We make sewer-inspection equipment and sell it through dealers, who also do the repairs. They ask for a six-wheeled, tethered camera crawler that surveys pipes too small or too foul to enter.

1. It must work in pipes of 300 to 1,000 mm bore. To turn from a manhole into the pipe, it may be no longer than 800 mm.
2. In every such pipe the lens must stand within 150 mm of the pipe's centre. The operator sets its height from the surface, full travel in 15 s, and the view stays level.
3. The camera must see the whole wall. It has to follow a joint round and round without unwinding, one turn in 15 s, and look at least 120 degrees away from straight ahead. We need a full-HD picture with optical zoom, and a way to judge a defect's size on it.
4. It needs light for a 1,000 mm pipe, and a view behind for reversing.
5. It must do 25 m/min on the level, steer, and climb 20 degrees on wet concrete. The 150 m tether drags with about 60 N at full length.
6. It must fit our reel: 120 V DC, 350 W steady, 600 W for short peaks; four cores (live, return, earth, pilot) in an M16 plug, live only while the pilot's loop to earth is closed. A shackle with a 10 mm pin takes the recovery pull of 2,940 N.
7. Protection is IP68 at 10 m of water, in grit and sewage. The crew must be warned of a leak.
8. Complete mass: no more than 17.5 kg.
9. Dealers must be able to change camera, wheels and drive motors with hand tools.
10. We need 150 a year. We are a machine shop with two fitters, and we can't pay for casting or plastic-moulding tools.

# The design

**Where the lens has to stand**

The two end pipes set the layout. I take 150 mm tyres with a tapered outer shoulder. In a 300 mm pipe they touch on that shoulder, about 107 mm from the middle, and the pipe's centre lies 115 mm above the plane under the wheels. In a 1,000 mm pipe they touch 90.5 mm out, and the centre is at √(500² − 90.5²) = 492 mm. The lens must therefore reach at least 342 mm. Folded, it sits at 185 mm, which is 70 mm above centre in the small pipe. A rise of 174 mm brings it to 359 mm, 133 mm below centre in the large one.

In the 300 mm pipe the hub bosses and the swung camera come closest to the wall, each with about 14 mm to spare.

**Six wheels from two motors**

Steering is by skidding, so all wheels of a side can turn together. 

At an estimated 19.7 kg, a 20 degree slope takes 66 N and the tether 60 N. That is 126 N, or 4.7 N m a side. Skidding round takes more: at a friction of 0.7 the four outer wheels resist with 0.7 × 193 N × 4/6 × 0.17 m = 15.3 N m, which would ask about 6.6 N m of each side. At that friction a side's tyres slip at 0.7 × 97 N × 0.075 m = 5.1 N m, so they will slip as it turns. I choose two 90 W planetary gearmotors of 5 N m at 136 rpm. A 2:1 bevel pair makes about 9 N m after losses, and 68 rpm, which is 32 m/min.

A motor is 141 mm long and the hull is 68 mm wide inside, so the motors lie lengthwise, one ahead of the middle axles and one behind. From each middle axle, gears go to the outer ones, 170 mm away. One idler per gap would be 137.5 mm across, on a flank 67 mm high. Two would turn the outer wheels backwards. Three of 37 teeth, module 1.25, fit. They are case-hardened 16MnCr5 on needle bearings, and run in grease in a pocket of the hull's flank under a screwed cover.

The bevel pinion has two bearings of its own in the motor's bracket, so the gearhead gives only torque. The axles are 420 stainless, 12 mm thick. At 18 N m peak, the 9.5 mm left under a keyway sees about 107 MPa in shear. A tight spot is the axle gear's short key. Its 6 × 1.5 mm of flank sees 167 MPa at 9 N m and 333 MPa at the peak, so the controller holds each motor's current to 7.5 A. Normalised C45 yields at about 340 MPa, so the key must be ordered cold-drawn.

**Lifting the head and keeping it level**

Folded, there are 26 mm between the deck's flat top and the head, and less over the hump that houses the converter. A telescopic column in that gap would need seven stages for 174 mm. A single pair of arms would tilt the head by 41.6 degrees and need a levelling motor. I use a parallelogram, with arms 284 mm between pivots, driven at the upper pair.

Head and camera, about 3.3 kg, need 3.3 × 9.81 × 0.28 = 9.1 N m when folded, where the lever is longest; the arms add about 1.4. A 1.2 N m gearmotor through a 40:1 worm gives 18 N m at roughly 0.38 efficiency, and a full stroke in 12 s. The worm's lead angle is 4 degrees, so it holds the head without a brake. Its thrust stays in its own two bearings. Pins in the housing stop the arms just above the range, and a rest on the deck takes the head just below it.

**A camera that never unwinds**

Pan and tilt on a plain cable would hit a stop and have to unwind. Instead the camera rolls endlessly about an axis along the pipe, through a 12-way slip ring, and swings ±135 degrees in a fork. Both axes use the same 16 mm gearmotor, 0.3 N m at 13 rpm. Geared 17:44, it turns at 30 degrees/s, a full circle in 12 s. Even with the camera's whole 1.5 kg lying 20 mm off an axis, the load is 0.3 N m, against 0.7 in roll and 0.5 in swing. The seals' friction comes on top. It is to be measured, and above 0.4 N m in roll or 0.2 in swing the axis needs a stronger gearmotor. Slip clutches set to 1.4 N m limit a knock to 1.4 × 17/44 = 0.54 N m at the gearhead. That is above its rated 0.3, so its maker must confirm the peak before release.

The picture comes from a bought 1080p block with 10x zoom. Two parallel lasers 66.4 mm apart give the scale. A crescent of lamps, 32 W, rides on the head, so its light rises with the lens. A 48 W nose lamp lights the invert, and a rear camera brings its own LEDs. A bent 10 × 2 mm stainless tube reaches 42 mm ahead of the lens face and meets a wall first. It stands low, so something that hangs from the crown can still hit the camera. Whether the head must get a hoop of its own is a question to the buyer.

**Water, pressure and power**

Ten metres of water is 1 bar. Hull and head are filled with air through valves, to between 0.5 and 1 bar, and a pressure sensor in each shows a leak. An overfilled housing could burst, so each has a relief valve that opens at 1.5 bar. Air filled to 1 bar at 10 degrees reaches only 1.28 bar at 50 degrees, so the valve stays shut in work. At 1.5 bar the air lifts the deck with 4.4 kN, or 0.32 kN on each of its 14 screws. From a 10 bar compressor the fill valve's 1 mm throttle passes 0.79 mm² × 11 bar, half of the 7.1 mm² × 2.5 bar that the relief valve's 3 mm bore lets out. Every wheel axle has two pressure-type lip seals back to back on a hardened land, behind a labyrinth against grit. Covers seal on O-rings.

The inlet carries the pins, so the tether's live contacts stay shrouded. The pilot pin is the shortest, and the reel gives voltage only while its loop is closed. A 600 W converter makes 24 V. The steady load of 13 A × 24 V = 312 W is about 350 W at the tether. Peaks of 21 A are 504 W, which stays under the reel's 600 W only if converter and tether together lose less than 96 W. So the controller holds the 24 V current to 11 A, and to 16 A for short peaks, and dims the nose lamp first, which takes 2 A. That is 264 W and 384 W, or about 296 W and 431 W at the crawler's end of the tether. Over a tether of 6.3 ohm, out and back, the reel then gives 350 W and 576 W. The climb with the full tether takes about 9.4 A, so the lamp stays lit. A resistor takes what the motors return when the crawler is dragged back. The cable to the head runs in a shroud between the arms, with a loop that unrolls as they rise.

**Making and servicing 150 a year**

The housings are milled from 6061 billet and anodised, since casting tools are ruled out. That asks for pockets open to one face, with corner radii that a stout cutter can follow. Shafts are turned and ground, gears hobbed. The tyre is rubber moulded onto a turned core, in one simple mould.

Axles, gears and side covers go in first, then the motors, then the deck with lift drive and electronics. Arms, head, camera, guard and wheels follow. A wheel comes off with one central screw. To reach a motor, the dealer lets out the hull's air, undoes ten deck screws and four in the arm brackets, lifts the deck on its service loops and unplugs it. With the motor bracket's four screws out and its two dowels drawn, the motor slides out of mesh. The camera comes off with three screws, but the head's air must be let out first and refilled afterwards.

**Against the brief**

- 300 to 1,000 mm pipes: met, with 14 mm to spare in the smallest. Length: met, 721 mm.
- Lens position: met, 70 mm above centre to 133 mm below. Lift time: met by calculation, 12 s; the head stays level.
- Camera: met for full HD, zoom and lasers; the endless roll at 12 s a turn and the swing of ±135 degrees hang on the seals' friction. The picture's way through slip ring and modem is to be tested.
- Light in a 1,000 mm pipe: to be tested. Rear view: met.
- Speed: met, 32 m/min, and 28 in the smallest pipe, where the tyres roll on their shoulders. Steering: not shown; the motors have the torque, but the tyres slip at 5.1 N m of the 6.6 that a turn asks. Slightly larger middle tyres, which take load off the outer ones, must be worked out and tested. Climb: the motors have the torque, but the tyres need a friction of 0.68 in the largest pipe, so grip is to be tested. Wet concrete may give less, and then the tyres must get a softer or grit-faced tread. On much steeper wet slopes the wheels will slip before the motors stall.
- Reel: connector met; steady power and peaks not shown yet. The calculated 350 W and 576 W leave next to nothing, on an assumed converter loss and a tether of 6.3 ohm out and back. At the peak the converter gets only 90 V, for which it must be rated. Without the controller's cap the full load would take about 350 W before the tether's own losses, and peaks about 565 W. The tether's resistance and the converter's loss are to be measured, and steady load and peaks are to be tested on the tether's full length; with more resistance or loss the cap must be set lower.
- Recovery pull: met. The lug sees 2,940 / (15.5 × 12) = 16 MPa, where 6061-T6 yields at 276, and the lower two M5 screws about 1.3 kN each, where even class 50 stainless takes 3.0.
- IP68 at 10 m, in grit and sewage: to be tested. Leak warning: met for hull, head and camera; a leak from a gear room reaches the hull's sensor only past sealed bearings, so that is to be tested; the potted crescent and the sealed rear camera have no sensor. Will the buyer accept that, or must each get a moisture sensor? If the crew overfills hull or head, its relief valve blows off at 1.5 bar.
- Mass: missed, at an estimated 19.7 kg against 17.5. The solid hull and steel gears are the price of stiffness and sealing without castings. The hub caps are of aluminium, since six in stainless steel would weigh 0.42 kg more. At least 2.2 kg must still come off before release, and the model doesn't have these savings yet. Hull, gears and tyres weigh only about 6 kg together, so deck, side covers and lift housing must give their share, and whether that is enough is to be worked out part by part; the climb then needs a friction of 0.72.
- Service with hand tools: met.
- No casting or plastic-moulding tools: met but for the tyre's rubber mould. Will the buyer pay for that one, or must the tyres be bought in? Whether two fitters can build 150 a year is to be tested.

The wheels have no parking brake. If power fails on a slope, the tether has to hold the crawler. On a climb it lies downhill and can't, so the crawler could roll back onto someone in the manhole. The 12 mm behind each drive motor are too few for a brake. So each has a relay on the controller board. When the 24 V falls below 18 V or the commands stop, it takes one of the motor's leads off the bridge and joins it to the other, so that the crawler creeps back instead of rolling; how slowly is to be tested on a 20 degree slope. If it is too fast for someone below, the hull must be lengthened for brakes. When a dead crawler is dragged out, a side's tyres slip at 5.1 N m, so its motor sees no more than 2.6 N m of its 5.

design.py (build123d, millimetres) builds the pieces and their assembly, and ends with product, the parts list, where each made piece names the folder of its shop programs. Its other words: bodies: what moves as one, the first standing still; joins: how the copies of a body hold; joints: a tree, each at 0 in the pose drawn; loops: pins that close a linkage; couples: gears, screws, belts and cables; rolls: how it runs on the floor; cables: drawn only; order: each copy with the way it comes from, and how far; show: about six seconds of the product at work; along: threaded on before the wire is fixed; yearly: how many are made in a year; spec: the ratings, loads, sizes and flows of such a product; drives: what moves each axis; tools: tool points with their payload. Part 1 of 5:

FILE: design.py
"""Six-wheeled pipe inspection crawler with a parallelogram lift and a roll-and-swing camera."""

import math
from contextlib import contextmanager
from functools import cache

from build123d import *


# ---------------------------------------------------------------- skeleton (x forward, y left, z up)
AXLE_Z, AXLE_PITCH = 75, 170
AXLES = (-AXLE_PITCH, 0, AXLE_PITCH)
LIFT_X, LIFT_Z = -98, 155  # driven pivot of the upper arms
LINK_X, LINK_Z = -48, 132  # rear pivot of the lower arms
ARM_RUN, ARM_RISE = 280, 47  # from an arm's rear pivot to its front pivot, folded
LIFT_STROKE = 174
LIFT_ANGLE = math.degrees(math.asin((ARM_RISE + LIFT_STROKE) / math.hypot(ARM_RUN, ARM_RISE)) - math.atan2(ARM_RISE, ARM_RUN))
HEAD_X, CAMERA_Z, SWING_X = 261, 185, 379  # camera flange, roll axis, swing axis
SWING_ANGLE = 135

# ---------------------------------------------------------------- threads and seals
PITCH = {2: 0.4, 2.5: 0.45, 3: 0.5, 4: 0.7, 5: 0.8, 6: 1, 8: 1}  # M8 is the fine thread
CLEAR = {2: 2.4, 2.5: 2.9, 3: 3.4, 4: 4.5, 5: 5.5}
CAP_HEAD = {2: 3.8, 2.5: 4.5, 3: 5.5, 4: 7, 5: 8.5}  # ISO 4762
COUNTERBORE = {2.5: 5, 3: 6, 4: 7.5, 5: 9.5}
SUNK_HEAD = {2: 4.48, 3: 6.72, 4: 8.96}  # ISO 10642
CROSS_HEAD = {2.5: 4.9, 3: 5.8}  # ISO 7046
HEX_KEY = {2: 1.5, 2.5: 2, 3: 2.5, 4: 3, 5: 4}
GROOVE = {1: (1.5, 0.75), 1.5: (2, 1.15), 2: (2.5, 1.55)}  # O-ring cord: width and depth of its groove
KEYWAY = {4: (2.5, 1.8), 5: (3, 2.3)}  # DIN 6885 key: depth in the shaft and in the hub
SHAFT_CLIP = {12: (11.5, 1, 1.8, 3.3), 30: (28.6, 1.5, 3.5, 5)}  # DIN 471: groove, thickness, back, lugs
BORE_CLIP = (29.4, 1.2, 2.9, 4.8)  # DIN 472 for a bore of 28
BEARING = {"6001": (12, 28, 8), "6901": (12, 24, 6), "6902": (15, 28, 7), "6701": (12, 18, 4), "6806": (30, 42, 7)}
SEAL_W, SLIP_FIT, FLAT_PLAY, LEAD_IN = 7, 0.03, 0.025, 0.5
PRESS_FIT, TURNED_PRESS_FIT = 0.03, 0.05  # of a ground pin in a reamed hole, and of a turned seat
GLAND_D, VALVE_D, SOCKET_D = 12, 8, 16  # M12 x 1.5, M8 x 1, M16 x 1.5
FITTING_HEX = {VALVE_D: 14, GLAND_D: 17, SOCKET_D: 22}  # across flats; an O-ring lies in a groove under each hexagon
DOWEL_D, DOWEL_L, DOWEL_PROUD = 3, 8, 2.5  # ISO 2338
VENT_D = 2.5

# ---------------------------------------------------------------- hull, about the middle axle
HULL_X, HULL_END, HULL_Y, HULL_BOTTOM, HULL_TOP = 209, 212, 56, -27, 40
END_PAD_Y, FLUTE_Y, FLUTE_D, FLUTE_DEPTH, FLUTE_BOTTOM = 45, 37, 16, 2.4, -7  # a flute runs down each side of the nose plate, and ends round
BAY_X, BAY_Y, BAY_FLOOR, BAY_R = 201, 34, -23, 10.5
DECK_SEAM = (2 * BAY_X + 5, 2 * BAY_Y + 5, BAY_R + 2.5)
DECK_T, DECK_CHAMFER, HUMP_CHAMFER = 5, 2, 3
DECK_TOP = HULL_TOP + DECK_T
DECK_SCREWS = [(x, 49 * side) for x in (-190, -151, 66.5, 114, 168) for side in (1, -1)]  # outside the arms, where a driver reaches them with the lift down
HUMP_FROM, HUMP_TO, HUMP_Y, HUMP_TOP = 42, 205, 32, 67
HUMP_ROOM_FROM, HUMP_ROOM_TO, HUMP_ROOM_Y, HUMP_CEILING = 55, 196, 22.5, 59
REST_X, REST_SIZE, REST_TOP = 186, (24, 40, 4), 70  # the head lands here 1 mm below the lift's range
COVER_X, COVER_BOTTOM, COVER_T, COVER_CHAMFER = 213, -22, 10, 6
COVER_Y = HULL_Y + COVER_T
NOSE_T, NOSE_R, NOSE_CENTRE = 5, 30, 9
NECK_W, NECK_BOTTOM = 43, 23.5
NOSE_SCREWS, NOSE_WIRES = [(-7, 31), (7, 31)], [(-15, 34.5), (15, 34.5)]
NOSE_SEAM, NOSE_SEAM_Z = (38, 12, 4), 32
NOSE_DOWELS, NECK_DOWELS = [(-20, NOSE_CENTRE), (20, NOSE_CENTRE)], [(-15, 42), (15, 42)]
TAIL_T, TAIL_BOTTOM, TAIL_TOP = 14, -24, 38
TAIL_PORT_D, TAIL_PORT_Z, TAIL_SEAM = 20, 20, (66, 26, 12)
TAIL_SCREWS = [(y, z) for y in (-39, 39) for z in (-15, 28)]
TAIL_VALVE_Y, LUG_Z, LUG_SIZE, LUG_L, SHACKLE_D = 23, -10, (26, 12, 3), 24, 10.5
FUSE_PAD, EARTH_X, FUSE_X, FUSE_SIZE, FUSE_EAR = (-178, -134), -173.5, -164, (28, 8.5, 12), (8, 3)
BOARD_X, BOARD_L, BOARD_W, BOARD_T, STANDOFF = 120, 136, 63, 1.6, 8  # its parts and sockets face the hull
BOARD_HOLES = [(x, y) for x in (-62, 0, 62) for y in (-27.5, 27.5)]
RELAY_SIZE, RELAYS = (14, 13, 10.5), [(14, -21), (32, -21)]  # on the controller board, beside the crown of the left motor
PLUGS = {"rear camera": (-49, 25), "head": (-35, 25), "right motor": (-17, 24), "left motor": (17, 24), "supply": (42, 24),
         "brake": (-68, 14.5), "lift": (-67, 2), "modem": (-67, -14), "right lamp": (68, 5), "left lamp": (68, -5)}  # where each cable meets its plug
MODULES = {"Modem": (75.5, (38, 37, 12.7)), "Converter": (146.5, (95, 36, 9.4))}  # middle and size
MODULE_EDGE, MODULE_SEAT = 4.5, 7  # from the edges to the two screws, and the thickness under their heads
DECK_EARTH, BRAKE_AT, DECK_PLUG_AT = (92, 27), (49, -10), (-126, 26)  # screws in the deck's underside
BRAKE_SIZE, BRAKE_EAR, DECK_PLUG_SIZE, DECK_PLUG_EAR, DECK_PLUG_SHIFT = (21, 15.8, 5), 5.5, (20, 9, 10), (8, 4), 1.5
CUT_OUT_X, CUT_OUT_SIZE, CUT_OUT_TAB = -8, (4, 11), 0.5  # the thermal cut-out lies on the brake resistor, under its screw
TIE_SIZE, TIE_BORE, TIE_RISE = (10, 10, 1.5), 6.4, 5.2
WALL_TIES = [(-116, 1, 8), (0, -1, 23), (120, -1, 12)]  # x, side and z; the ties keep the leads off the bevels
DECK_TIES, DECK_TIE_Y = [(-60, 1), (-8, 1), (34, 1), (-60, -1), (8, -1)], 28  # x and side

# ---------------------------------------------------------------- wheel drive; sizes across count from the hull's middle plane
MODULE, AXLE_TEETH, IDLER_TEETH, BACKLASH = 1.25, 26, 37, 0.08  # an idler's tips pass the axle's outer bearing with 1 to spare
GEAR_FLOOR, GEAR_FROM, GEAR_TO = 44, 46.5, 53.5
IDLER_STEP = MODULE * IDLER_TEETH
IDLER_RISE = math.sqrt((MODULE * (AXLE_TEETH + IDLER_TEETH) / 2) ** 2 - (AXLE_PITCH / 2 - IDLER_STEP) ** 2)
IDLERS = [(way * AXLE_PITCH / 2 + k * IDLER_STEP, IDLER_RISE) for way in (-1, 1) for k in (-1, 0, 1)]
IDLER_PIN_D, IDLER_PIN_L, IDLER_PIN_FROM, NEEDLE_D, NEEDLE_W = 8, 24, 37, 12, 10
NEEDLE_FIT = 0.015  # a drawn cup takes its size and its hold from an N7 bore
HUB_FACE_D, HUB_RELIEF = 17, 0.5  # an axle gear's hub is coned back from this diameter, so that it bears on the inner rings only
IDLER_HOLE_D, IDLER_HOLE_PCD, IDLER_BOSS_D, RECESS_D, RECESS_WALL = 8.5, 28.5, 18, 43.5, 3
COVER_SEAT, COVER_RELIEF = 4.4, 24  # between the axles the cover is relieved down to the seats of its screws
GEAR_ROOM, WAIST_R, GEAR_SEAM = 0.7, 6.5, 2
WAIST_H = math.sqrt((IDLER_STEP / 2 + MODULE + GEAR_ROOM + WAIST_R) ** 2 - (IDLER_STEP / 2) ** 2)
GUARD_Y, GUARD_Z, GUARD_D, GUARD_WALL, GUARD_BEND_X, GUARD_END = 71, 15.5, 10, 2, 395, 193
SADDLE_X, SADDLE_SPAN, SADDLE_T, SADDLE_SEAT = 203, 19, 15, 8.5
SADDLE_SCREWS = [(SADDLE_X, GUARD_Z + way * SADDLE_SPAN / 2) for way in (-1, 1)]
COVER_SCREWS = [*[(way * AXLE_PITCH / 2 + k * IDLER_STEP / 2, IDLER_RISE + up * WAIST_H) for way in (-1, 1) for k in (-1, 1) for up in (-1, 1)],
                (0, 28), (-SADDLE_X, -15), (SADDLE_X, -15)]
END_SCREWS = [(way * x, z) for way in (-1, 1) for x, z in SADDLE_SCREWS]
AXLE_D, AXLE_FROM, DRIVE_AXLE_FROM, AXLE_TO = 12, 33.5, 15, 105
INNER_BEARING, LAND_FROM, LAND_TO, LAND_D, LAND_LEAD = 36, 64, 83.7, 15, 1.8  # the seals' land is hardened and ground; their lips clear the wheel's keyway
GEAR_KEY, WHEEL_KEY, BEVEL_KEY = (50, 10), (94, 16), (25, 16)  # middle and length
CARRIER_D, CARRIER_FLANGE, CARRIER_NOSE_D, CARRIER_TO, CARRIER_PCD, CARRIER_SEAM = 44, 5, 30, 88, 38, 31.5
AXLE_SEAL, CARRIER_RIB, LABYRINTH = (LAND_D, 24, SEAL_W), (73, 74.3), 0.3  # two seals stand back to back on the rib; the nose runs on over the wheel's neck
BEVEL_TEETH, PINION_TEETH, BEVEL_FACE, APEX_Y = 32, 16, 7, 6
PINION_BEARINGS, MOTOR_FACE, PAD_Y, PAD_TOP, PAD_SCREW_Y = {"6902": 23, "6901": 37}, 48, 25, -13, 29.5
MOTOR_BLOCK, FOOT_T, FOOT_SCREW_X = (37, 36), 8, 8  # the bracket's width and height between its feet
FOOT_DOWEL, PULL_THREAD, PULL_FIT = (5, 12), (3, 5), 0.02  # DIN 7979: a screw in its thread draws it, and the motor slides out of mesh
# gearmotors: gearhead, motor with encoder, centring boss, shaft, its flat, and the tapped holes in the face
DRIVE_MOTOR = dict(gear_d=42, gear_l=58, can_d=35, can_l=83, pilot=25, pilot_l=2.5, shaft=8, shaft_l=22, flat=1, flat_l=16, pcd=35, screw=4, deep=8, holes=(45, 135, 225, 315))
LIFT_MOTOR = dict(gear_d=28, gear_l=39, can_d=27.7, can_l=40, pilot=16, pilot_l=2, shaft=6, shaft_l=16, flat=0.5, flat_l=12, pcd=22, screw=3, deep=5, holes=(45, 135, 225, 315))
CAMERA_MOTOR = dict(gear_d=16, gear_l=20, can_d=15.8, can_l=28, pilot=6, pilot_l=1, shaft=3, shaft_l=10, flat=0.5, flat_l=8, pcd=12, screw=2, deep=4.6, holes=(0, 180))

# ---------------------------------------------------------------- wheel
TYRE_R, TYRE_FROM, TYRE_LAND, TYRE_TO, TYRE_FACE_R, TYRE_CROWN = 75, 84, 90.5, 117, 46, (66, 106.5)
TREAD_COUNT, TREAD_W, TREAD_APEX, TREAD_FLOOR_R, TREAD_FLOOR, TREAD_TURN = 24, 8, 20, 68.5, (61, 105), 5.5
CORE_D, CORE_NECK_D, CORE_TO = 56, 25, 104
WEB_D, WEB_FROM, WEB_TO, WEB_HOLE_D, WEB_PCD = 98, 92, 95, 13, 77
CAP_T, CAP_SUNK, BOSS_D, BOSS_TO, CAP_SEAT, CAP_PCD, CAP_TURN = 4, 2.5, 20, 126.5, 109.5, 33, 55

# ---------------------------------------------------------------- lift, about its driven pivot
BLOCK_Y = 32  # half width of lift housing and head block
HOUSING_REAR, HOUSING_TOP, HOUSING_STEP, HOUSING_NOSE_TOP, HOUSING_FRONT = -67, 32, 72, -12, 134
HOUSING_BOTTOM = AXLE_Z + DECK_TOP - LIFT_Z
SUMP_FROM, SUMP_TO, SUMP_Y, SUMP_CEILING = -52, 127, 22.5, -15.5
SUMP_X, SUMP_L = (SUMP_FROM + SUMP_TO) / 2, SUMP_TO - SUMP_FROM
HOUSING_SEAM = (SUMP_L + 7, 59, 6)
HOUSING_SCREWS = [(x, y) for x in (-42, 12, 66, 118) for y in (-26, 26)]
WHEEL_SLOT, WHEEL_SLOT_TOP, LIFT_BEARING = (60, 22), 28, 10.5
HOUSING_ROOMS, ROOM_TOP, HEAD_SOCKET_AT = [(SUMP_FROM, -33), (34, 65)], 27, (6, 10)
REAR_CAMERA_Z, REAR_CAMERA_BODY, REAR_CAMERA_FLANGE, REAR_POCKET = 10, (40, 22, 14), (58, 34, 4), 23
REAR_CAMERA_HOLES = [(y, z) for y in (-25, 25) for z in (-13, 13)]
WORM_TEETH, WORM_D, WORM_L, WORM_WHEEL_W, WORM_WHEEL_D = 40, 18, 24, 14, 54
WORM_LEAD = math.pi * MODULE
WORM_Z = -(MODULE * WORM_TEETH + WORM_D) / 2
WORM_JOURNAL, WORM_NECK_D, WORM_END = 23, 14.4, 40
WORM_SHIM = (28, 0.5, 22)  # DIN 988: outside, thickness and bore; picked on assembly, to leave the worm's bearings under 0.05 of end play
CRADLE_FROM, CRADLE_TO, CRADLE_WALL, CRADLE_BOTTOM, CRADLE_WAIST = -37, 45, 4, -51, 16.5
CRADLE_SCREWS = [(x, y) for x in (-26, 28) for y in (-18.4, 18.4)]
CRADLE_WINDOW = (47, 17)
MAGNET_R = 20.5
HALL_SPOTS = [(way * MAGNET_R * math.sin(math.radians(LIFT_ANGLE / 2)), -MAGNET_R * math.cos(math.radians(LIFT_ANGLE / 2))) for way in (-1, 1)]
LIFT_SHAFT_D, ARM_SEAT_D, LIFT_SEAL, LIFT_SEAL_RIB = 15, 14, (15, 28, 6), 25.7  # two seals a side meet back to back; their lips clear the arms' keyways
ARM_FROM, ARM_TO, ARM_BOSS_TO, ARM_BOSS_R, ARM_BLEND, ARM_TIP_R = 33, 45, 49, 20, 3, 11.5
ARM_TOP, ARM_SLOPE, ARM_SHOULDER = 56.7, 1.5, 227  # the top edge rises toward the front
ARM_KEY, WORM_KEY = (41, 12), (0, 16)
ARM_EDGE = 0.5  # the chamfer round the arms' windows
ARM_HOLES = [(38.5, 29, 30), (83, 35, 31), (123, 42, 22), (156.5, 45, 20), (191, 47.3, 18), (174, 45, 5)]
ARM_BELLY = [(14, -14.3), (77, 9.2), (141, 24.7), (196, 32.7), (245, 36)]
CLAMP_X, CLAMP_SLIT, CLAMP_SEAT = -13.5, 1.5, 8
# A pin in each flank of the housing runs in an arc in the upper arm's inner face, whose end stops the lift just above its range
LIFT_STOP_D, LIFT_STOP_L, LIFT_STOP_TO, LIFT_STOP_DEPTH, LIFT_STOP_PLAY = 6, 16, 38, 5.5, 0.4
LIFT_STOP_R, LIFT_STOP_TURN, LIFT_OVERRUN = 25, 45, (5, 0.5)  # the pin's place; the arc runs on so many degrees below and above the range
PLATE_FROM, PLATE_TO, PLATE_T = 19, 226, 1.5
PLATE_SCREWS = [(x, y) for x in (34, 104, 140, 216) for y in (-39, 39)]
SHROUD_Y, SHROUD_T, SHROUD_SIDE = 31.5, 1.2, [(30, 0), (30, -19), (77, -20), (84, -64.5), (224, -69), (224, 0)]  # its edges stay 6 clear of housing and deck
SHROUD_SCREWS = [(x, y) for x in (50, 206) for y in (-18, 18)]
CABLE_D, CLIP_T, CLIP_W, CLIP_REACH = 4, 0.8, 8, 7.5  # P-clips hold the head's cable under the top plate
CLIP_RISE = CABLE_D / 2 + CLIP_T
CLIPS = [(118, 6), (118, -20), (170, -20)]  # where the cable lies in each
CLIP_SCREWS = [(x, y + CLIP_REACH) for x, y in CLIPS]
LINK_R, LINK_WEB, LINK_HOLE_D = 11, 3, 16.5
LINK_HOLES = [(23.5, 7.3), (55, 15.3), (88.5, 23.4), (122, 30.5), (154.5, 36.1), (191, 40.7)]
LINK_BACK, LINK_BELLY = (109, 40.4), (160, 23.9)
PIVOT_D, BUSH_D, BUSH_L, PIVOT_HEX, PIVOT_HEAD, PIVOT_COLLAR, PIVOT_THREAD = 12, 14, 10, 16, 4, 0.8, 9
PIVOT_PILOT, PIVOT_UNDERCUT, PIVOT_TAP = 1.5, 1.5, 10.6  # the bolt's shoulder stands in a bored seat
LINK_PIN_D, LINK_BUSH_D, LINK_PIN_L, LINK_PIN_TO = 10, 12, 20, 54
BRACKET_FROM, BRACKET_SEAT = 46.1, -4
BRACKET_Y = (BRACKET_FROM + HULL_Y) / 2 - 0.5
BRACKET_SADDLE = (75, 0.5, 26, 13)  # the scoop behind its front horn: middle, length and width
THROUGH_SCREWS, BRACKET_SCREW = (-18.5, 56), 26  # two go on through the deck into the hull; the third keeps the bracket on the deck

# ---------------------------------------------------------------- head block and lamps, about the middle of the camera flange
HEAD_REAR, HEAD_BOTTOM, HEAD_TOP, HEAD_CHAMFER, HEAD_EDGE, HEAD_PANEL, HEAD_COVER_T = -93, -36, 34, 3.5, 1.5, 1.5, 3
HEAD_PIVOTS = [(x + ARM_RUN - HEAD_X, z + ARM_RISE - CAMERA_Z) for x, z in ((LIFT_X, LIFT_Z), (LINK_X, LINK_Z))]
HEAD_ROOM, HEAD_ROOM_X, HEAD_CEILING, HEAD_BORE_DEPTH = (69, 32, 8), -50.5, 27, 23
HEAD_SEAM = (75, 38, 11)
HEAD_COVER_SCREWS = [(x, y) for x in (-86, -50, -14) for y in (-26, 26)]
HEAD_GLAND_Z, HEAD_VALVE_Y, HEAD_VALVE_Z = -8, 9, 14  # the fill valve stands on the left, the relief valve on the right
LAMP_PORT_X, LAMP_PORT_D, LAMP_SEAM = -59, 6, 9.5
GROMMET_D, GROMMET_L, GROMMET_PITCH = 4.1, 9, 1.3  # it grips the lamps' four leads, and dams the potting
HEAD_BOARD, HEAD_BOARD_Z, HEAD_BOARD_HOLES = (62, 30), -29, [(-26, -10), (26, 10)]
HEAD_PLUGS = {"cable": (-23, 3), "left lamps": (-14, 11), "right lamps": (-14, -11), "roll motor": (0, 11), "slip ring": (5, -11)}
CRESCENT_X, CRESCENT_T, CAN_T, BEZEL_T = -43, 9, 23, 3
CRESCENT_TOP, CRESCENT_FOOT, CRESCENT_SCREWS = 49.5, 8, [(LAMP_PORT_X, -22), (LAMP_PORT_X, 22)]
DUCT_W, DUCT_DEPTH, DUCT_KNEE, DUCT_SUMP, LEAD_HOLE_D = 3.2, 3.5, 36, (12, 10), 3  # the lamps' leads lie potted in a duct in the crescent's back
SPOTS = [(53.5, 22, 20), (67, -5, 25), (67, -33.5, 20)]  # place and clear opening of each lamp on a wing
SPOT_DEPTH = 17
BEZEL_SCREWS = [(46, 38.5), (72.5, 17), (50, 4.6), (82, -20.7), (53.5, -20.7), (74, -50)]
GLASS_T, GLASS_SEAT, LED_T = 2, 3.2, 1.6
TWIN_X, TWIN_Z, TWIN_SIZE, TWIN_T, TWIN_Y, TWIN_D, TWIN_DEPTH = 244, 120.5, (94, 45, 5), 20, 24, 33, 14
TWIN_SCREWS = [(y, z) for y in (-41, 0, 41) for z in (-17.2, 17.2)]

# ---------------------------------------------------------------- roll unit, along the roll axis from the camera flange
FLANGE_SIZE, FLANGE_T, BARREL_D, BARREL_TO = (62, 53.5, 4), 5, 62, 17
FLANGE_SCREWS = [(y, z) for y in (-27, 27) for z in (-22.5, 22.5)]
FLANGE_DOWEL = (21, 24.2)  # the roll unit seats one way up only
SPIGOT_D, SPIGOT_L, FLANGE_SEAM, ROLL_SEAL = 54, 5, 57.5, (35, 47, SEAL_W)
ROLL_LEAD = (32, 2.6)  # DIN 3760: the seal's land begins at this diameter, with a taper of 30 degrees
CUP_FLOOR, CUP_REAR, CUP_BORE, CUP_FACE, CUP_VENT = -20, -22.5, 40.6, -8, (13.5, 8)
CUP_SCREWS = [(way * y, z) for y, z in ((10, 21.8), (12.5, -20.5)) for way in (-1, 1)]  # they fit with the motor on top only
# Each camera wheel lies between two friction linings and two keyed plates, squeezed by a disc spring under a nut. The linings run in the gears' grease:
# 2 faces x 0.12 x 750 N x 7.9 mm = 1.4 N m (1.2 at a friction of 0.10, against peaks of 1.1 and 0.9). The nut is set to that on the bench, and locked
CLUTCH_D, CLUTCH_BORE, CLUTCH_PLAY, CLUTCH_FLAT, CLUTCH_T, LINING_T, CLUTCH_GAP = 20, 10, 0.05, 1, 1, 0.5, 0.95
DISC_SPRING, CLUTCH_SHIM = (10.2, 0.8, 1.35), (14, 0.2)  # DIN 2093 B: bore, thickness and free height; the shim bears on the bearing's inner ring only
CLUTCH_PITCH, CLUTCH_NUT, CLUTCH_THREAD = 0.75, (14, 3), 4  # M10 x 0.75; the nut across its flats, and its thickness
CLUTCH_SIDE = CLUTCH_T + LINING_T
ROLL_MODULE, ROLL_TEETH, SMALL_TEETH, SPINDLE_REAR = 0.5, 44, 17, -8.7
ROLL_GEAR_TO = SPINDLE_REAR - CLUTCH_GAP - CLUTCH_SIDE
ROLL_GEAR_FROM = ROLL_GEAR_TO - 4
HOME_SWITCH, HOME_FACE, HOME_MAGNET, HOME_MAGNET_SIZE = (0, -13.5), -11.5, (0, -13), (2, 1)  # they meet when the camera is upright
SPINDLE_VENT, SPINDLE_VENT_D = (10.9, 0), 1.6
ROLL_MOTOR_Z = ROLL_MODULE * (ROLL_TEETH + SMALL_TEETH) / 2
SLIP_RING_D, ROTOR_D, SLIP_RING_SCREWS = 12.5, 5, [(-8.7, 0), (8.7, 0)]
# The camera plugs onto the spindle's nose. A spigot in its mouth enters an O-ring in the nose, which seals however far the camera is drawn home.
# Two cone screws, a little ahead of their dimples, take up the play; a catch screw, tight on its head, stands in a hole of the nose and keeps the camera on without them
COUPLING_D, COUPLING_FROM, COUPLING_TO, COUPLING_DOWEL = 46, 18, 26, (0, -14.5)
PLUG_D, PLUG_FLOOR, PLUG_GAP, PLUG_RING, PLUG_LEAD = 36, 21.5, 0.2, (23.2, 25.2), (0.8, 0.46)  # the O-ring's groove; length and depth of the lead-in, at 30 degrees
PLUG_FACE = PLUG_FLOOR + PLUG_GAP
LOCK_Z, LOCK_DRAW, LOCK_L, DIMPLE_D = 22, 0.3, 8, 4.6
CATCH_TURN, CATCH_SEAT, CATCH_L, CATCH_HOLE = 30, 28.6, 8, (3.4, 2.8)  # it stands so many degrees left of the top
CONTACTS, CONTACT_SEAT, PAD_SEAT, CONTACT_PITCH = (30, 12, 5), 3, 2, 2.54

# ---------------------------------------------------------------- fork and lens housing, about the swing axis
ROOT_REAR, ROOT_FLAT, ROOT_BOSS_D, ROOT_FRONT, ROOT_Y, FORK_Z, ROOT_SWEEP_R = -93, 35, 59, -54, 30, 44.5, 67
ROOT_ROOM, ROOT_ROOM_X, ROOT_SEAM, ROOT_PORT_D = (18.5, 42, 5.5), -79.75, (22, 45.5, 7.25), 18
CHEEK_DOWELS = [(-69, -36), (-69, 36)]  # they keep the two swing bearings in line
CHEEK_T, CHEEK_REAR, CHEEK_CORNER, CHEEK_R = 4, -100, -88, 30
CHEEK_TO = ROOT_Y + CHEEK_T
CROWN_Y, CROWN_Z, CROWN_REAR = 45.5, 12.5, -64  # the flat in the middle of a cheek cover
CROWN_SIDE, CROWN_EDGE = (33.5, 39.8), (FORK_Z, 35)
CROWN_REAR_SLOPE, CROWN_FRONT_SLOPE, CROWN_ROUND = 0.14, 0.17, 2
CHEEK_ROOM_R, CHEEK_ROOM_REAR, CHEEK_CEILING, CHEEK_SEAM = 21, -90, 40.5, 1.9
CHEEK_WINDOW, CLUTCH_ROOM_D, CLUTCH_CEILING, CLUTCH_RECESS_D = (16, 30, 3.5), 17.5, 42.6, 21
FORK_PLUG, FORK_PLUGS = (12, 9, 3.5), {"motor": (-56, 6.5), "switch": (-56, -4), "lens": (-56, -14.5)}
WIDE_FORK_PLUG = (FORK_PLUG[0], FORK_PLUG[1] + 1.25, FORK_PLUG[2])  # the lens housing's has a seventh way, so that no other lead fits it
SWING_HOME, SWING_SWITCH = (-26, 0), (4, 3, 1.5)  # a magnet in the rear shell faces this switch when the camera looks ahead
CHEEK_SCREWS = {"rear": ([(-87, 29)], 38), "edge": ([(-79.5, 39.5), (-58.5, 39.5)], 35.2), "front": ([(-44, 29), (3, 26.3)], 38)}  # places above the middle, and the heads' seat
CHEEK_BOSS_D, TRUNNION_D, TRUNNION_PRESS_D, TRUNNION_SHOULDER, SWING_BEARING = 23, 14, 13, 24, 29.5
# A two-lip seal in each cheek's boss runs on the trunnion's hardened land; the boss stands in a greased recess of the rear shell, a labyrinth against grit
SWING_SEAL, SWING_RIB_D, TRUNNION_LEAD = (TRUNNION_D, 20, 4), 16.4, 1.7
CHEEK_BOSS_FROM, SWING_BEARING_TO = TRUNNION_SHOULDER + LABYRINTH, SWING_BEARING + BEARING["6701"][2]
SWING_MODULE, SWING_TEETH, SWING_IDLER_TEETH, SWING_GEAR_FROM, SWING_GEAR_TO = 0.8, 44, 36, 34.7, 38.7
SWING_MOTOR, SWING_PIN_D, SWING_PIN_L, SWING_PIN_FROM = (-80, 12), 4, 8, 31.3
SWING_IDLER_PIN_L, SWING_PIN_SEAT = 12, 3  # an idler's pin is pressed into the cheek, and its other end stands in the cover
STOP_R, STOP_ANGLE, STOP_DEPTH, STOP_PIN_TO = 17, SWING_ANGLE + 2, 2, 31.7  # a pin in the rear shell runs in an arc of the left cheek
LENS_SIZE, LENS_SPLIT, LENS_FRONT = (59, 92, 24), 13, 45
SHELL_H, SHELL_REAR, SHELL_NECK, SHELL_SHOULDER, SHELL_ROUND = 74, -44, -9, 8, 6
SHELL_ROOM, SHELL_FLOOR, LENS_ROOM, LENS_FLOOR, LENS_SEAM = (38, 66, 10), -39, (41, 69, 11.5), 32, (45, 73, 13.5)
SHELL_SCREWS, SHELL_SEAT = [(y, z) for y in (-7, 7) for z in (-41.5, 41.5)], 6
FACE_SIZE, FACE_T, WINDOW_D, WINDOW_T, DEMISTER_T = (58, 82, 18), 5, 40, 3, 0.2
FACE_SCREWS = [(y * a, z * b) for y, z in ((15.3, 37.3), (7.7, 37.3), (8, 26.3), (21.4, 15.4), (25.7, 22.9)) for a in (-1, 1) for b in (-1, 1)]
LIGHTS, LIGHT_D, LIGHT_FLOOR = [(y, z) for y in (-17.9, 17.9) for z in (-27.6, 27.6)], 10, 36
LIGHT_WIRES = [(y, z) for y in (-15.5, 15.5) for z in (-25.5, 25.5)]
LASERS, LASER_D, LASER_WIRES = [(0, -33.2), (0, 33.2)], 6, [(0, -32), (0, 32)]
ZOOM_SIZE, ZOOM_L, ZOOM_LENS_D, MOUNT_T = (32, 42, 2), 58, 30, 1.5
ZOOM_SCREWS, MOUNT_SCREWS, ZOOM_POSTS, DEMISTER_WIRES = [(-12.5, -17.5), (12.5, 17.5)], [(0, -25.5), (0, 25.5)], (5, 3), (-18.8, 0)
LENS_BOARD, LENS_BOARD_HOLES = (34, 44), [(y, -z) for y, z in ZOOM_SCREWS]  # on posts behind the zoom block, its parts facing back
LENS_PLUGS = {"fork": (9, 21), "lower": (-3, 21), "upper": (2, -21), "zoom": (-9, -21)}


# ================================================================ planes, holes and outlines
BELOW, ABOVE = (Align.CENTER, Align.CENTER, Align.MAX), (Align.CENTER, Align.CENTER, Align.MIN)


def level(z, way=1):
    """A face that looks up (or down); its points are x, y."""
    return lambda x=0, y=0: Location(Plane((x, y, z), (1, 0, 0), (0, 0, way)))


def flank(y, way):
    """A face that looks left (1) or right (-1); its points are x, z."""
    return lambda x=0, z=0: Location(Plane((x, y, z), (1, 0, 0), (0, way, 0)))


def end(x, way=1):
    """A face that looks forward (or back); its points are y, z."""
    return lambda y=0, z=0: Location(Plane((x, y, z), (0, 1, 0), (way, 0, 0)))


def on(face, points):
    return [face(*point) for point in points]


def polar(radius, angle):
    return radius * math.cos(math.radians(angle)), radius * math.sin(math.radians(angle))


def circle_of(pcd, angles, centre=(0, 0)):
    return [(centre[0] + x, centre[1] + y) for x, y in (polar(pcd / 2, angle) for angle in angles)]


def both(points):
    """The points and their mirror images below the middle."""
    return [(x, z * way) for x, z in points for way in (1, -1)]


def drill(places, d, depth):
    with Locations(*places):
        Cylinder(d / 2, depth, align=BELOW, mode=Mode.SUBTRACT)


def tap(places, m, depth):
    """A blind thread, with the core hole that runs on under it."""
    drill(places, m - PITCH[m], depth + 1.6 * PITCH[m])
    drill(places, m, depth)


def counterbore(places, m, seat, through):
    drill(places, COUNTERBORE[m], seat)
    drill(places, CLEAR[m], through)


def countersink(places, d, head, through):
    drill(places, d, through)
    with Locations(*places):
        Cone(d / 2, head / 2, (head - d) / 2, align=BELOW, mode=Mode.SUBTRACT)


def fit_bore(places, d, depth):
    """The bore for a bearing, bush, pin or spigot, with its lead-in."""
    countersink(places, d, d + 2 * LEAD_IN, depth)


def ream(places, d, depth):
    """A blind reamed hole, with the drilled hole that runs on under it."""
    drill(places, round(d - 0.25, 1), depth + 0.6)
    drill(places, d, depth)


def dowel_holes(places, pressed):
    """A dowel is pressed into one piece, and slips into the other."""
    ream(places, *((DOWEL_D - PRESS_FIT, DOWEL_L - DOWEL_PROUD) if pressed else (DOWEL_D + SLIP_FIT, DOWEL_PROUD + 0.3)))


def pocket(place, outline, depth):
    extrude(place * outline, depth, dir=-Plane(place).z_dir, mode=Mode.SUBTRACT)


def pad(place, outline, height):
    extrude(place * outline, height, dir=Plane(place).z_dir)


def oblong(length, width, radius, grow=0):
    with BuildSketch() as outline:
        RectangleRounded(length + 2 * grow, width + 2 * grow, radius + grow)
    return outline.sketch


def disc(d, grow=0):
    with BuildSketch() as outline:
        Circle(d / 2 + grow)
    return outline.sketch


def groove(place, outline, sizes, cord):
    """An O-ring groove along outline(*sizes)."""
    width, depth = GROOVE[cord]
    with BuildSketch() as band:
        add(outline(*sizes, grow=width / 2))
        add(outline(*sizes, grow=-width / 2), mode=Mode.SUBTRACT)
    pocket(place, band.sketch, depth)


def turned(profile, bore=()):
    """The half section of a turned piece. profile and bore are (diameter, z) from the lower end to the upper."""
    inside = bore[::-1] or [(0, profile[-1][1]), (0, profile[0][1])]
    with BuildSketch(Plane.XZ) as section:
        with BuildLine():
            Polyline(*[(d / 2, z) for d, z in [*profile, *inside]], close=True)
        make_face()
    return section.sketch


def step(d, z0, z1, lead0=0, lead1=0):
    """A length of one diameter, with a chamfer at either end (negative in a bore)."""
    start = [(d - 2 * lead0, z0), (d, z0 + abs(lead0))] if lead0 else [(d, z0)]
    return start + ([(d, z1 - abs(lead1)), (d - 2 * lead1, z1)] if lead1 else [(d, z1)])


def flank_points(module, count, backlash):
    """Radius and half angle of an involute tooth of 20 degrees, from its root to its tip."""
    pitch = module * count / 2
    base, root, tip = pitch * math.cos(math.radians(20)), pitch - 1.25 * module, pitch + module
    involute = lambda r: math.tan(angle := math.acos(min(base / r, 1))) - angle
    half = lambda r: math.degrees((math.pi * module / 2 - backlash) / (2 * pitch) + involute(pitch) - involute(r))
    start = max(base, root)
    return [(r, half(r)) for r in ([root] if root < base - 0.05 else []) + [start if root < base - 0.05 else root, (start + tip) / 2, tip]]


def teeth(module, count, backlash=BACKLASH):
    """The outline of a spur gear, with a tooth on +x."""
    points, edges = flank_points(module, count, backlash), []
    for k in range(count):
        turn = 360 * k / count
        rise, fall = ([Vector(polar(r, turn + way * a)) for r, a in points] for way in (-1, 1))
        for side in (rise, fall):
            edges += [Edge.make_three_point_arc(*side[-3:])] + ([Edge.make_line(*side[:2])] if len(side) > 3 else [])
        root, half = points[0]
        edges.append(Edge.make_three_point_arc(rise[-1], polar(points[-1][0], turn), fall[-1]))
        edges.append(Edge.make_three_point_arc(fall[0], polar(root, turn + 180 / count), polar(root, turn + 360 / count - half)))
    return Face(Wire(edges))


def in_mesh(train, turn):
    """The turn of each gear of a train [(x, y, teeth), ...] whose first stands at that turn."""
    turns = [turn]
    for (x0, y0, a), (x1, y1, b) in zip(train, train[1:]):
        line = math.degrees(math.atan2(y1 - y0, x1 - x0))
        turn = line + 180 - (180 - (line - turns[-1]) * a) / b
        turns.append(turns[0] + math.remainder(turn - turns[0], 360 / b))
    return turns


def shaft_keyway(shaft_d, width, key):
    """A closed keyway on +x."""
    with BuildSketch() as slot:
        SlotOverall(key[1], width, rotation=90)
    pocket(end(shaft_d / 2)(0, key[0]), slot.sketch, KEYWAY[width][0])


def hub_keyway(bore, width, place=Location()):
    with Locations(place):
        Box(bore / 2 + KEYWAY[width][1], width, 400, align=(Align.MIN, Align.CENTER, Align.CENTER), mode=Mode.SUBTRACT)


def flatted(d, flat, grow=0):
    """The section of a shaft with one flat, on +x."""
    with BuildSketch() as outline:
        Circle(d / 2 + grow)
        with Locations((d - flat + grow, 0)):
            Rectangle(d, 2 * d, mode=Mode.SUBTRACT)
    return outline.sketch


# ================================================================ hull
def gear_pocket(grow=0):
    """The room for one side's gear train: a circle round each gear, and a nose of metal at each waist."""
    with BuildSketch() as outline:
        for centres, count in (([(x, 0) for x in AXLES], AXLE_TEETH), (IDLERS, IDLER_TEETH)):
            with Locations(*centres):
                Circle(MODULE * (count / 2 + 1) + GEAR_ROOM + grow)
        fillet([v for v in outline.vertices() if len([e for e in outline.edges() if e.distance_to(v) < 1e-5 and e.radius > 0]) > 1 and abs(v.Y) > 1
                and abs(v.Y - IDLER_RISE) > 0.01], WAIST_R - grow)
    return outline.sketch


def gear_seam(grow=0):
    return gear_pocket(GEAR_SEAM + grow)


def idler_recess():
    """Lightens the wall beside an idler, and leaves a boss for its pin."""
    with BuildSketch() as ring:
        Circle(RECESS_D / 2)
        Circle(IDLER_BOSS_D / 2, mode=Mode.SUBTRACT)
    return ring.sketch


def bay_floor():
    """The plan of the bay below the pads on which motor brackets, fuse holder and earth screw stand."""
    with BuildSketch() as outline:
        RectangleRounded(2 * BAY_X, 2 * BAY_Y, BAY_R)
        with Locations(*[(way * PAD_X, side * BAY_Y) for way in (-1, 1) for side in (-1, 1)]):
            Rectangle(PAD_L, 2 * (BAY_Y - PAD_Y), mode=Mode.SUBTRACT)
        with Locations((sum(FUSE_PAD) / 2, BAY_Y)):
            Rectangle(FUSE_PAD[1] - FUSE_PAD[0], 2 * (BAY_Y - PAD_Y), mode=Mode.SUBTRACT)
        fillet([v for v in outline.vertices() if abs(v.X) < BAY_X - BAY_R - 1 and abs(v.Y) > PAD_Y + 1], 8)
    return outline.sketch


PAD_L = MOTOR_FACE - PINION_BEARINGS["6902"]
PAD_X = MOTOR_FACE - PAD_L / 2
FOOT_SCREWS, FOOT_DOWELS = both([(PAD_X - FOOT_SCREW_X, PAD_SCREW_Y), (PAD_X + FOOT_SCREW_X, PAD_SCREW_Y)]), both([(PAD_X, PAD_SCREW_Y)])
PAD_SCREWS, PAD_DOWELS = ([(way * x, y) for way in (-1, 1) for x, y in points] for points in (FOOT_SCREWS, FOOT_DOWELS))
FLUTES = both([(HULL_END + FLUTE_D / 2 - FLUTE_DEPTH, FLUTE_Y)])
DECK_THROUGH = both([(LINK_X + x, BRACKET_Y) for x in THROUGH_SCREWS])


def make_hull():
    height = HULL_TOP - HULL_BOTTOM
    with BuildPart() as hull:
        with Locations((0, 0, HULL_BOTTOM)):
            Box(2 * HULL_X, 2 * HULL_Y, height, align=ABOVE)
        with BuildSketch(Plane.XY.offset(HULL_BOTTOM + 3)) as plan:  # raised faces for nose plate and tail plate
            Rectangle(2 * HULL_X, 2 * HULL_Y)
            quarter = [(HULL_X, END_PAD_Y + 5), (HULL_END, END_PAD_Y)]
            half = [(x, -y) for x, y in quarter] + quarter[::-1]
            Polygon(*half, *[(-x, -y) for x, y in half], align=None)
            fillet([v for v in plan.vertices() if abs(abs(v.Y) - quarter[0][1]) < 0.01], BAY_R)
        extrude(amount=height - 3)
        top = level(HULL_TOP)
        pocket(top(), oblong(2 * BAY_X, 2 * BAY_Y, BAY_R), HULL_TOP - PAD_TOP)
        pocket(top(), bay_floor(), HULL_TOP - BAY_FLOOR)
        groove(top(), oblong, DECK_SEAM, 2)
        drill(on(top, FLUTES), FLUTE_D, HULL_TOP - FLUTE_BOTTOM)
        with Locations(*on(level(FLUTE_BOTTOM), FLUTES)):
            Sphere(FLUTE_D / 2, mode=Mode.SUBTRACT)
        tap(on(top, DECK_SCREWS + DECK_THROUGH), 4, 8.1)
        ream(on(level(PAD_TOP), PAD_DOWELS), FOOT_DOWEL[0] + SLIP_FIT, FOOT_DOWEL[1] - FOOT_T + 0.5)
        tap(on(level(PAD_TOP), [*PAD_SCREWS, (EARTH_X, PAD_SCREW_Y)]), 4, 9.2)
        tap([level(PAD_TOP)(FUSE_X, PAD_SCREW_Y)], 3, 6)
        for side in (1, -1):
            face = flank(side * HULL_Y, side)
            upright = face() * Rot(0, 0, 180 * (side > 0))
            pocket(upright, gear_pocket(), HULL_Y - GEAR_FLOOR)
            groove(upright, gear_seam, (), 1.5)
            floor = flank(side * GEAR_FLOOR, side)
            axles = [floor(x, 0) for x in AXLES]
            fit_bore(axles, BEARING["6001"][1], GEAR_FLOOR - INNER_BEARING)
            drill(axles, 24, GEAR_FLOOR - BAY_Y + 0.5)
            fit_bore(on(floor, IDLERS), IDLER_PIN_D - PRESS_FIT, GEAR_FLOOR - BAY_Y)
            for place in on(face, IDLERS):
                pocket(place, idler_recess(), HULL_Y - BAY_Y - RECESS_WALL)
            tap(on(face, COVER_SCREWS + END_SCREWS), 4, 7.7)
        wall = HULL_END - BAY_X
        drill(on(end(HULL_END), NOSE_SCREWS), CLEAR[4], wall)
        drill(on(end(HULL_END), NOSE_WIRES), 3, wall)
        dowel_holes(on(end(HULL_END), NOSE_DOWELS), pressed=True)
        drill([end(-HULL_END, -1)(0, TAIL_PORT_Z)], TAIL_PORT_D, wall)
        drill([end(-HULL_END, -1)(way * TAIL_VALVE_Y, TAIL_PORT_Z) for way in (-1, 1)], 4, wall + 1)  # air from the fill valve, and to the relief valve
        tap(on(end(-HULL_END, -1), TAIL_SCREWS), 5, 9)
    return hull.part


CARRIER_ANGLES, COVER_PIN_D = (90, 210, 330), IDLER_PIN_D + 0.08


def make_side_cover():
    """The bearings locate it; the idlers' pins have play in it, and lean on it only under load."""
    with BuildPart() as cover:
        with Locations((0, (HULL_TOP + COVER_BOTTOM) / 2)):
            Box(2 * COVER_X, HULL_TOP - COVER_BOTTOM, COVER_T, align=ABOVE)
        chamfer(cover.edges().filter_by(Axis.X).group_by(Axis.Z)[-1].sort_by(Axis.Y)[-1], COVER_CHAMFER)
        outside = level(COVER_T)
        for x in AXLES:
            fit_bore([level(0, -1)(x, 0)], BEARING["6001"][1], COVER_T)
            groove(outside(x, 0), disc, (CARRIER_SEAM,), 1.5)
            tap(on(outside, circle_of(CARRIER_PCD, CARRIER_ANGLES, (x, 0))), 3, 6)
        with BuildSketch(Plane.XY.offset(COVER_T)):
            with Locations((-AXLE_PITCH / 2, 0), (AXLE_PITCH / 2, 0)):
                Rectangle(AXLE_PITCH - 2 * COVER_RELIEF, 2 * HULL_TOP)
            with Locations(*IDLERS):
                Circle(IDLER_BOSS_D / 2 - 1, mode=Mode.SUBTRACT)
        extrude(amount=-COVER_SEAT, mode=Mode.SUBTRACT)
        counterbore(on(outside, COVER_SCREWS + END_SCREWS), 4, COVER_SEAT, COVER_T)
        for place in on(level(0, -1), IDLERS):
            pocket(place, idler_recess(), COVER_T - COVER_SEAT - RECESS_WALL)
        fit_bore(on(level(0, -1), IDLERS), COVER_PIN_D, 6.5)
    return cover.part

HUMP_X, HUMP_L = (HUMP_FROM + HUMP_TO) / 2, HUMP_TO - HUMP_FROM
STANDOFFS = [(BOARD_X + x, y) for x, y in BOARD_HOLES]
DECK_HOUSING_SCREWS = [(LIFT_X + x, y) for x, y in HOUSING_SCREWS]


def module_holes(name):
    length, width, _ = MODULES[name][1]
    return [(way * (length / 2 - MODULE_EDGE), way * (width / 2 - MODULE_EDGE)) for way in (-1, 1)]


MODULE_SCREWS = [(middle + x, y) for name, (middle, _) in MODULES.items() for x, y in module_holes(name)]


def make_deck():
    with BuildPart() as deck:
        with Locations((0, 0, HULL_TOP)):
            Box(2 * HULL_X, 2 * HULL_Y, DECK_T, align=ABOVE)
        chamfer(deck.faces().sort_by(Axis.Z)[-1].edges(), DECK_CHAMFER)
        pad(level(DECK_TOP)(HUMP_X, 0), oblong(HUMP_L, 2 * HUMP_Y, 8), HUMP_TOP - DECK_TOP)
        chamfer(deck.faces().sort_by(Axis.Z)[-1].edges(), HUMP_CHAMFER)
        pad(level(HUMP_TOP)(REST_X, 0), oblong(*REST_SIZE), REST_TOP - HUMP_TOP)
        top, under = level(DECK_TOP), level(HULL_TOP, -1)
        pocket(under((HUMP_ROOM_FROM + HUMP_ROOM_TO) / 2, 0), oblong(HUMP_ROOM_TO - HUMP_ROOM_FROM, 2 * HUMP_ROOM_Y, 5.5), HUMP_CEILING - HULL_TOP)
        pocket(top(LIFT_X + SUMP_X, 0), oblong(SUMP_L, 2 * SUMP_Y, 7.5), DECK_T)
        countersink(on(top, DECK_SCREWS), CLEAR[4], SUNK_HEAD[4], DECK_T)
        drill(on(top, DECK_HOUSING_SCREWS), CLEAR[3], DECK_T)
        drill(on(top, DECK_THROUGH), CLEAR[4], DECK_T)
        drill(on(top, both([(LINK_X + BRACKET_SCREW, BRACKET_Y)])), 4, DECK_T)
        tap(on(under, [*STANDOFFS, BRAKE_AT]), 3, 7)
        drill([under(*DECK_PLUG_AT)], 3, DECK_T)  # M3, under the lift housing and inside its O-ring
        tap([under(*DECK_EARTH)], 4, 7.2)
        tap(on(level(HUMP_CEILING, -1), MODULE_SCREWS), 3, 5.8)
    return deck.part


NECK_L = TWIN_X - HULL_END


def make_nose_plate():
    """Its back lies on z = 0; x is the crawler's y, and y its height above the axles."""
    with BuildPart() as plate:
        with BuildSketch():
            with Locations((0, NOSE_CENTRE)):
                Circle(NOSE_R)
                Rectangle(2 * NOSE_R, DECK_TOP - NOSE_CENTRE, align=(Align.CENTER, Align.MIN))
        extrude(amount=NOSE_T)
        chamfer(plate.faces().sort_by(Axis.Z)[-1].edges().sort_by(Axis.Y)[:-1], 1)
        pad(level(NOSE_T)(0, (DECK_TOP + NECK_BOTTOM) / 2), oblong(NECK_W, DECK_TOP - NECK_BOTTOM, 3), NECK_L - NOSE_T)
        drill(on(level(NECK_L), NOSE_SCREWS), CLEAR[4], NECK_L)
        drill(on(level(NECK_L), NOSE_WIRES), 3, NECK_L)
        dowel_holes(on(level(0, -1), NOSE_DOWELS), pressed=False)
        dowel_holes(on(level(NECK_L), NECK_DOWELS), pressed=True)
        for face in (level(0, -1), level(NECK_L)):
            groove(face(0, NOSE_SEAM_Z), oblong, NOSE_SEAM, 1)
    return plate.part


def make_tail_plate():
    """Its face toward the hull lies on z = 0; y is the height above the axles."""
    with BuildPart() as plate:
        pad(level(0)(0, (TAIL_TOP + TAIL_BOTTOM) / 2), oblong(2 * END_PAD_Y, TAIL_TOP - TAIL_BOTTOM, 5), TAIL_T)
        outside = level(TAIL_T)
        counterbore(on(outside, TAIL_SCREWS), 5, 5.5, TAIL_T)
        drill([outside(0, TAIL_PORT_Z)], SOCKET_D, TAIL_T)  # M16 x 1.5 for the tether socket
        drill([outside(way * TAIL_VALVE_Y, TAIL_PORT_Z) for way in (1, -1)], VALVE_D, TAIL_T)  # M8 x 1 for fill valve and relief valve
        pad(outside(0, LUG_Z), oblong(*LUG_SIZE), LUG_L)  # takes the shackle of the tether's bridle
        drill([flank(LUG_Z - LUG_SIZE[1] / 2, -1)(0, TAIL_T + LUG_L / 2)], SHACKLE_D, LUG_SIZE[1])
        groove(level(0, -1)(0, TAIL_PORT_Z), oblong, TAIL_SEAM, 1.5)
    return plate.part


def make_guard():
    """Cold-drawn tube, of 450 MPa yield."""
    with BuildPart() as guard:
        with BuildLine() as path:
            Line((GUARD_END - GUARD_BEND_X, -GUARD_Y), (0, -GUARD_Y))
            CenterArc((0, 0), GUARD_Y, -90, 180)
            Line((0, GUARD_Y), (GUARD_END - GUARD_BEND_X, GUARD_Y))
        with BuildSketch(Plane(path.line @ 0, z_dir=path.line % 0)):
            Circle(GUARD_D / 2)
            Circle(GUARD_D / 2 - GUARD_WALL, mode=Mode.SUBTRACT)
        sweep()
    return guard.part


def make_guard_saddle():
    """A set screw in its middle presses the guard against the side cover."""
    with BuildPart() as saddle:
        pad(Location(), oblong(2 * (COVER_X - SADDLE_X) - 1, SADDLE_SPAN + 10, 2), SADDLE_T)
        with Locations((0, 0, 0)):
            Box(2 * COVER_X, GUARD_D + 0.1, GUARD_D + 0.1, align=ABOVE, mode=Mode.SUBTRACT)
        counterbore(on(level(SADDLE_T), both([(0, SADDLE_SPAN / 2)])), 4, SADDLE_T - SADDLE_SEAT, SADDLE_T)
        drill([level(SADDLE_T)()], 5, SADDLE_T)
    return saddle.part


def make_controller_board():
    with BuildPart() as board:
        pad(Location(), oblong(BOARD_L, BOARD_W, 4), BOARD_T)
        drill(on(level(BOARD_T), BOARD_HOLES), 3.2, BOARD_T)
    return board.part


# ================================================================ wheel drive; z runs outward from the hull's middle plane
def axle_profile(start, stock=0):
    """stock: what is left on the diameters of bearing seats and seal land, for grinding."""
    clip = SHAFT_CLIP[AXLE_D]
    return [*step(AXLE_D + stock, start, INNER_BEARING - clip[1] - 0.1, 0.4), *step(clip[0], INNER_BEARING - clip[1] - 0.1, INNER_BEARING),
            *step(AXLE_D + stock, INNER_BEARING, LAND_FROM), *step(LAND_D + stock, LAND_FROM, LAND_TO - LAND_LEAD), (LAND_D - LAND_LEAD, LAND_TO),
            *step(AXLE_D - 0.02, LAND_TO, AXLE_TO, 0, 0.8)]


def stub_axle(start, keys):
    with BuildPart() as axle:
        revolve(turned(axle_profile(start)), Axis.Z)
        for key in keys:
            shaft_keyway(AXLE_D, 4, key)
        tap([level(AXLE_TO)()], 5, 9)
    return axle.part


def make_axle():
    return stub_axle(AXLE_FROM, (GEAR_KEY, WHEEL_KEY))


def make_drive_axle():
    return stub_axle(DRIVE_AXLE_FROM, (BEVEL_KEY, GEAR_KEY, WHEEL_KEY))


def spur_gear(module, count, z0, z1, bore, hub=None):
    with BuildPart() as gear:
        pad(level(z0)(), teeth(module, count, BACKLASH * module), z1 - z0)
        if hub:
            revolve(turned(step(*hub)), Axis.Z)
        box = gear.part.bounding_box()
        revolve(turned(step(bore, box.min.Z, box.max.Z, -0.3, -0.3)), Axis.Z, mode=Mode.SUBTRACT)
    return gear.part


AXLE_GEAR_HUB, IDLER_HUB = (20, GEAR_FLOOR, HULL_Y), (IDLER_BOSS_D, GEAR_FLOOR + 0.3, HULL_Y - 0.3)


def hardened_gear(count, bore, hub):
    with BuildPart() as gear:
        add(spur_gear(MODULE, count, GEAR_FROM, GEAR_TO, bore, hub))
        rings = gear.edges().filter_by(GeomType.CIRCLE).filter_by_position(Axis.Z, GEAR_FROM, GEAR_TO)
        fillet([ring for ring in rings if ring.is_closed and abs(ring.radius - hub[0] / 2) < 0.01], 0.5)
    return gear.part


def make_axle_gear():
    with BuildPart() as gear:
        add(hardened_gear(AXLE_TEETH, AXLE_D, AXLE_GEAR_HUB))
        for k in (0, -1):
            face = gear.faces().sort_by(Axis.Z)[k]
            chamfer(face.outer_wire().edges(), (AXLE_GEAR_HUB[0] - HUB_FACE_D) / 2, HUB_RELIEF, reference=face)
        hub_keyway(AXLE_D, 4)
    return gear.part


def make_idler():
    with BuildPart() as idler:
        add(hardened_gear(IDLER_TEETH, NEEDLE_D - NEEDLE_FIT, IDLER_HUB))
        drill(on(level(GEAR_TO), circle_of(IDLER_HOLE_PCD, range(0, 360, 45))), IDLER_HOLE_D, GEAR_TO - GEAR_FROM)
    return idler.part


CARRIER_PROFILE = [*step(BEARING["6001"][1] - 0.04, LAND_FROM, COVER_Y, 0.3), *step(CARRIER_D, COVER_Y, COVER_Y + CARRIER_FLANGE),
                   *step(CARRIER_NOSE_D, COVER_Y + CARRIER_FLANGE, CARRIER_TO, 0, 1)]
CARRIER_MOUTH = CARRIER_RIB[1] + SEAL_W + 0.7
CARRIER_BORE = [*step(AXLE_SEAL[1], LAND_FROM, CARRIER_RIB[0], -0.4), *step(18, *CARRIER_RIB), *step(AXLE_SEAL[1], CARRIER_RIB[1], CARRIER_MOUTH, 0, -0.5),
                *step(CORE_NECK_D + 2 * LABYRINTH, CARRIER_MOUTH, CARRIER_TO, 0, -0.4)]


def make_seal_carrier():
    with BuildPart() as carrier:
        revolve(turned(CARRIER_PROFILE, CARRIER_BORE), Axis.Z)
        drill(on(level(COVER_Y + CARRIER_FLANGE), circle_of(CARRIER_PCD, CARRIER_ANGLES)), CLEAR[3], CARRIER_FLANGE)
    return carrier.part


DRIVE_MOTOR_SCREWS = circle_of(DRIVE_MOTOR["pcd"], DRIVE_MOTOR["holes"], (APEX_Y, 0))
PINION_BORE = PINION_BEARINGS["6902"] + BEARING["6902"][2], PINION_BEARINGS["6901"]  # the shoulder between the two bearings


def make_motor_bracket():
    """x counts from the bevels' apex. The pinion runs in two bearings of its own in here, so that the gearhead gives torque only."""
    front, back = end(MOTOR_FACE - PAD_L, -1), end(MOTOR_FACE)
    with BuildPart() as bracket:
        with BuildSketch(Plane.YZ.offset(MOTOR_FACE)) as section:
            with Locations((APEX_Y, 0)):
                RectangleRounded(*MOTOR_BLOCK, 2)
            with Locations((0, PAD_TOP + FOOT_T / 2)):
                Rectangle(2 * BAY_Y - 0.4, FOOT_T)
            fillet([v for v in section.vertices() if abs(v.Y - PAD_TOP - FOOT_T) < 0.01 and -PAD_Y < v.X < 0 or abs(v.Y - PAD_TOP) < 0.01 and -PAD_Y < v.X < 0], 2.2)
            with Locations((APEX_Y + MOTOR_BLOCK[0] / 2, PAD_TOP), (APEX_Y + MOTOR_BLOCK[0] / 2, PAD_TOP + FOOT_T)):
                Circle(1.6, mode=Mode.SUBTRACT)  # reliefs that clear the pad's edge and the screws' heads
        extrude(amount=-PAD_L)
        fit_bore([front(APEX_Y, 0)], BEARING["6902"][1], BEARING["6902"][2])
        fit_bore([back(APEX_Y, 0)], DRIVE_MOTOR["pilot"] + 0.1, DRIVE_MOTOR["pilot_l"] + 0.5)
        drill([back(APEX_Y, 0)], BEARING["6901"][1], MOTOR_FACE - PINION_BORE[1])
        drill([back(APEX_Y, 0)], 22, PAD_L)
        drill(on(front, DRIVE_MOTOR_SCREWS), CLEAR[4], PAD_L)
        drill(on(level(PAD_TOP + FOOT_T), FOOT_SCREWS), CLEAR[4], FOOT_T)
        drill(on(level(PAD_TOP + FOOT_T), FOOT_DOWELS), FOOT_DOWEL[0] - PULL_FIT, FOOT_T)
    return bracket.part


CORE_PROFILE = [*step(CORE_NECK_D, TYRE_FROM, WEB_FROM, 0.5), *step(WEB_D, WEB_FROM, WEB_TO), *step(CORE_D, WEB_TO, CORE_TO)]
CORE_BORE = step(AXLE_D, TYRE_FROM, CORE_TO, -0.5, -0.5)
WEB_HOLES = circle_of(WEB_PCD, range(0, 360, 45))
CAP_SCREWS = circle_of(CAP_PCD, [CAP_TURN + 120 * k for k in range(3)])
CAP_SMALL_SCREWS = circle_of(CAP_PCD, [CAP_TURN + 60 + 120 * k for k in range(3)])
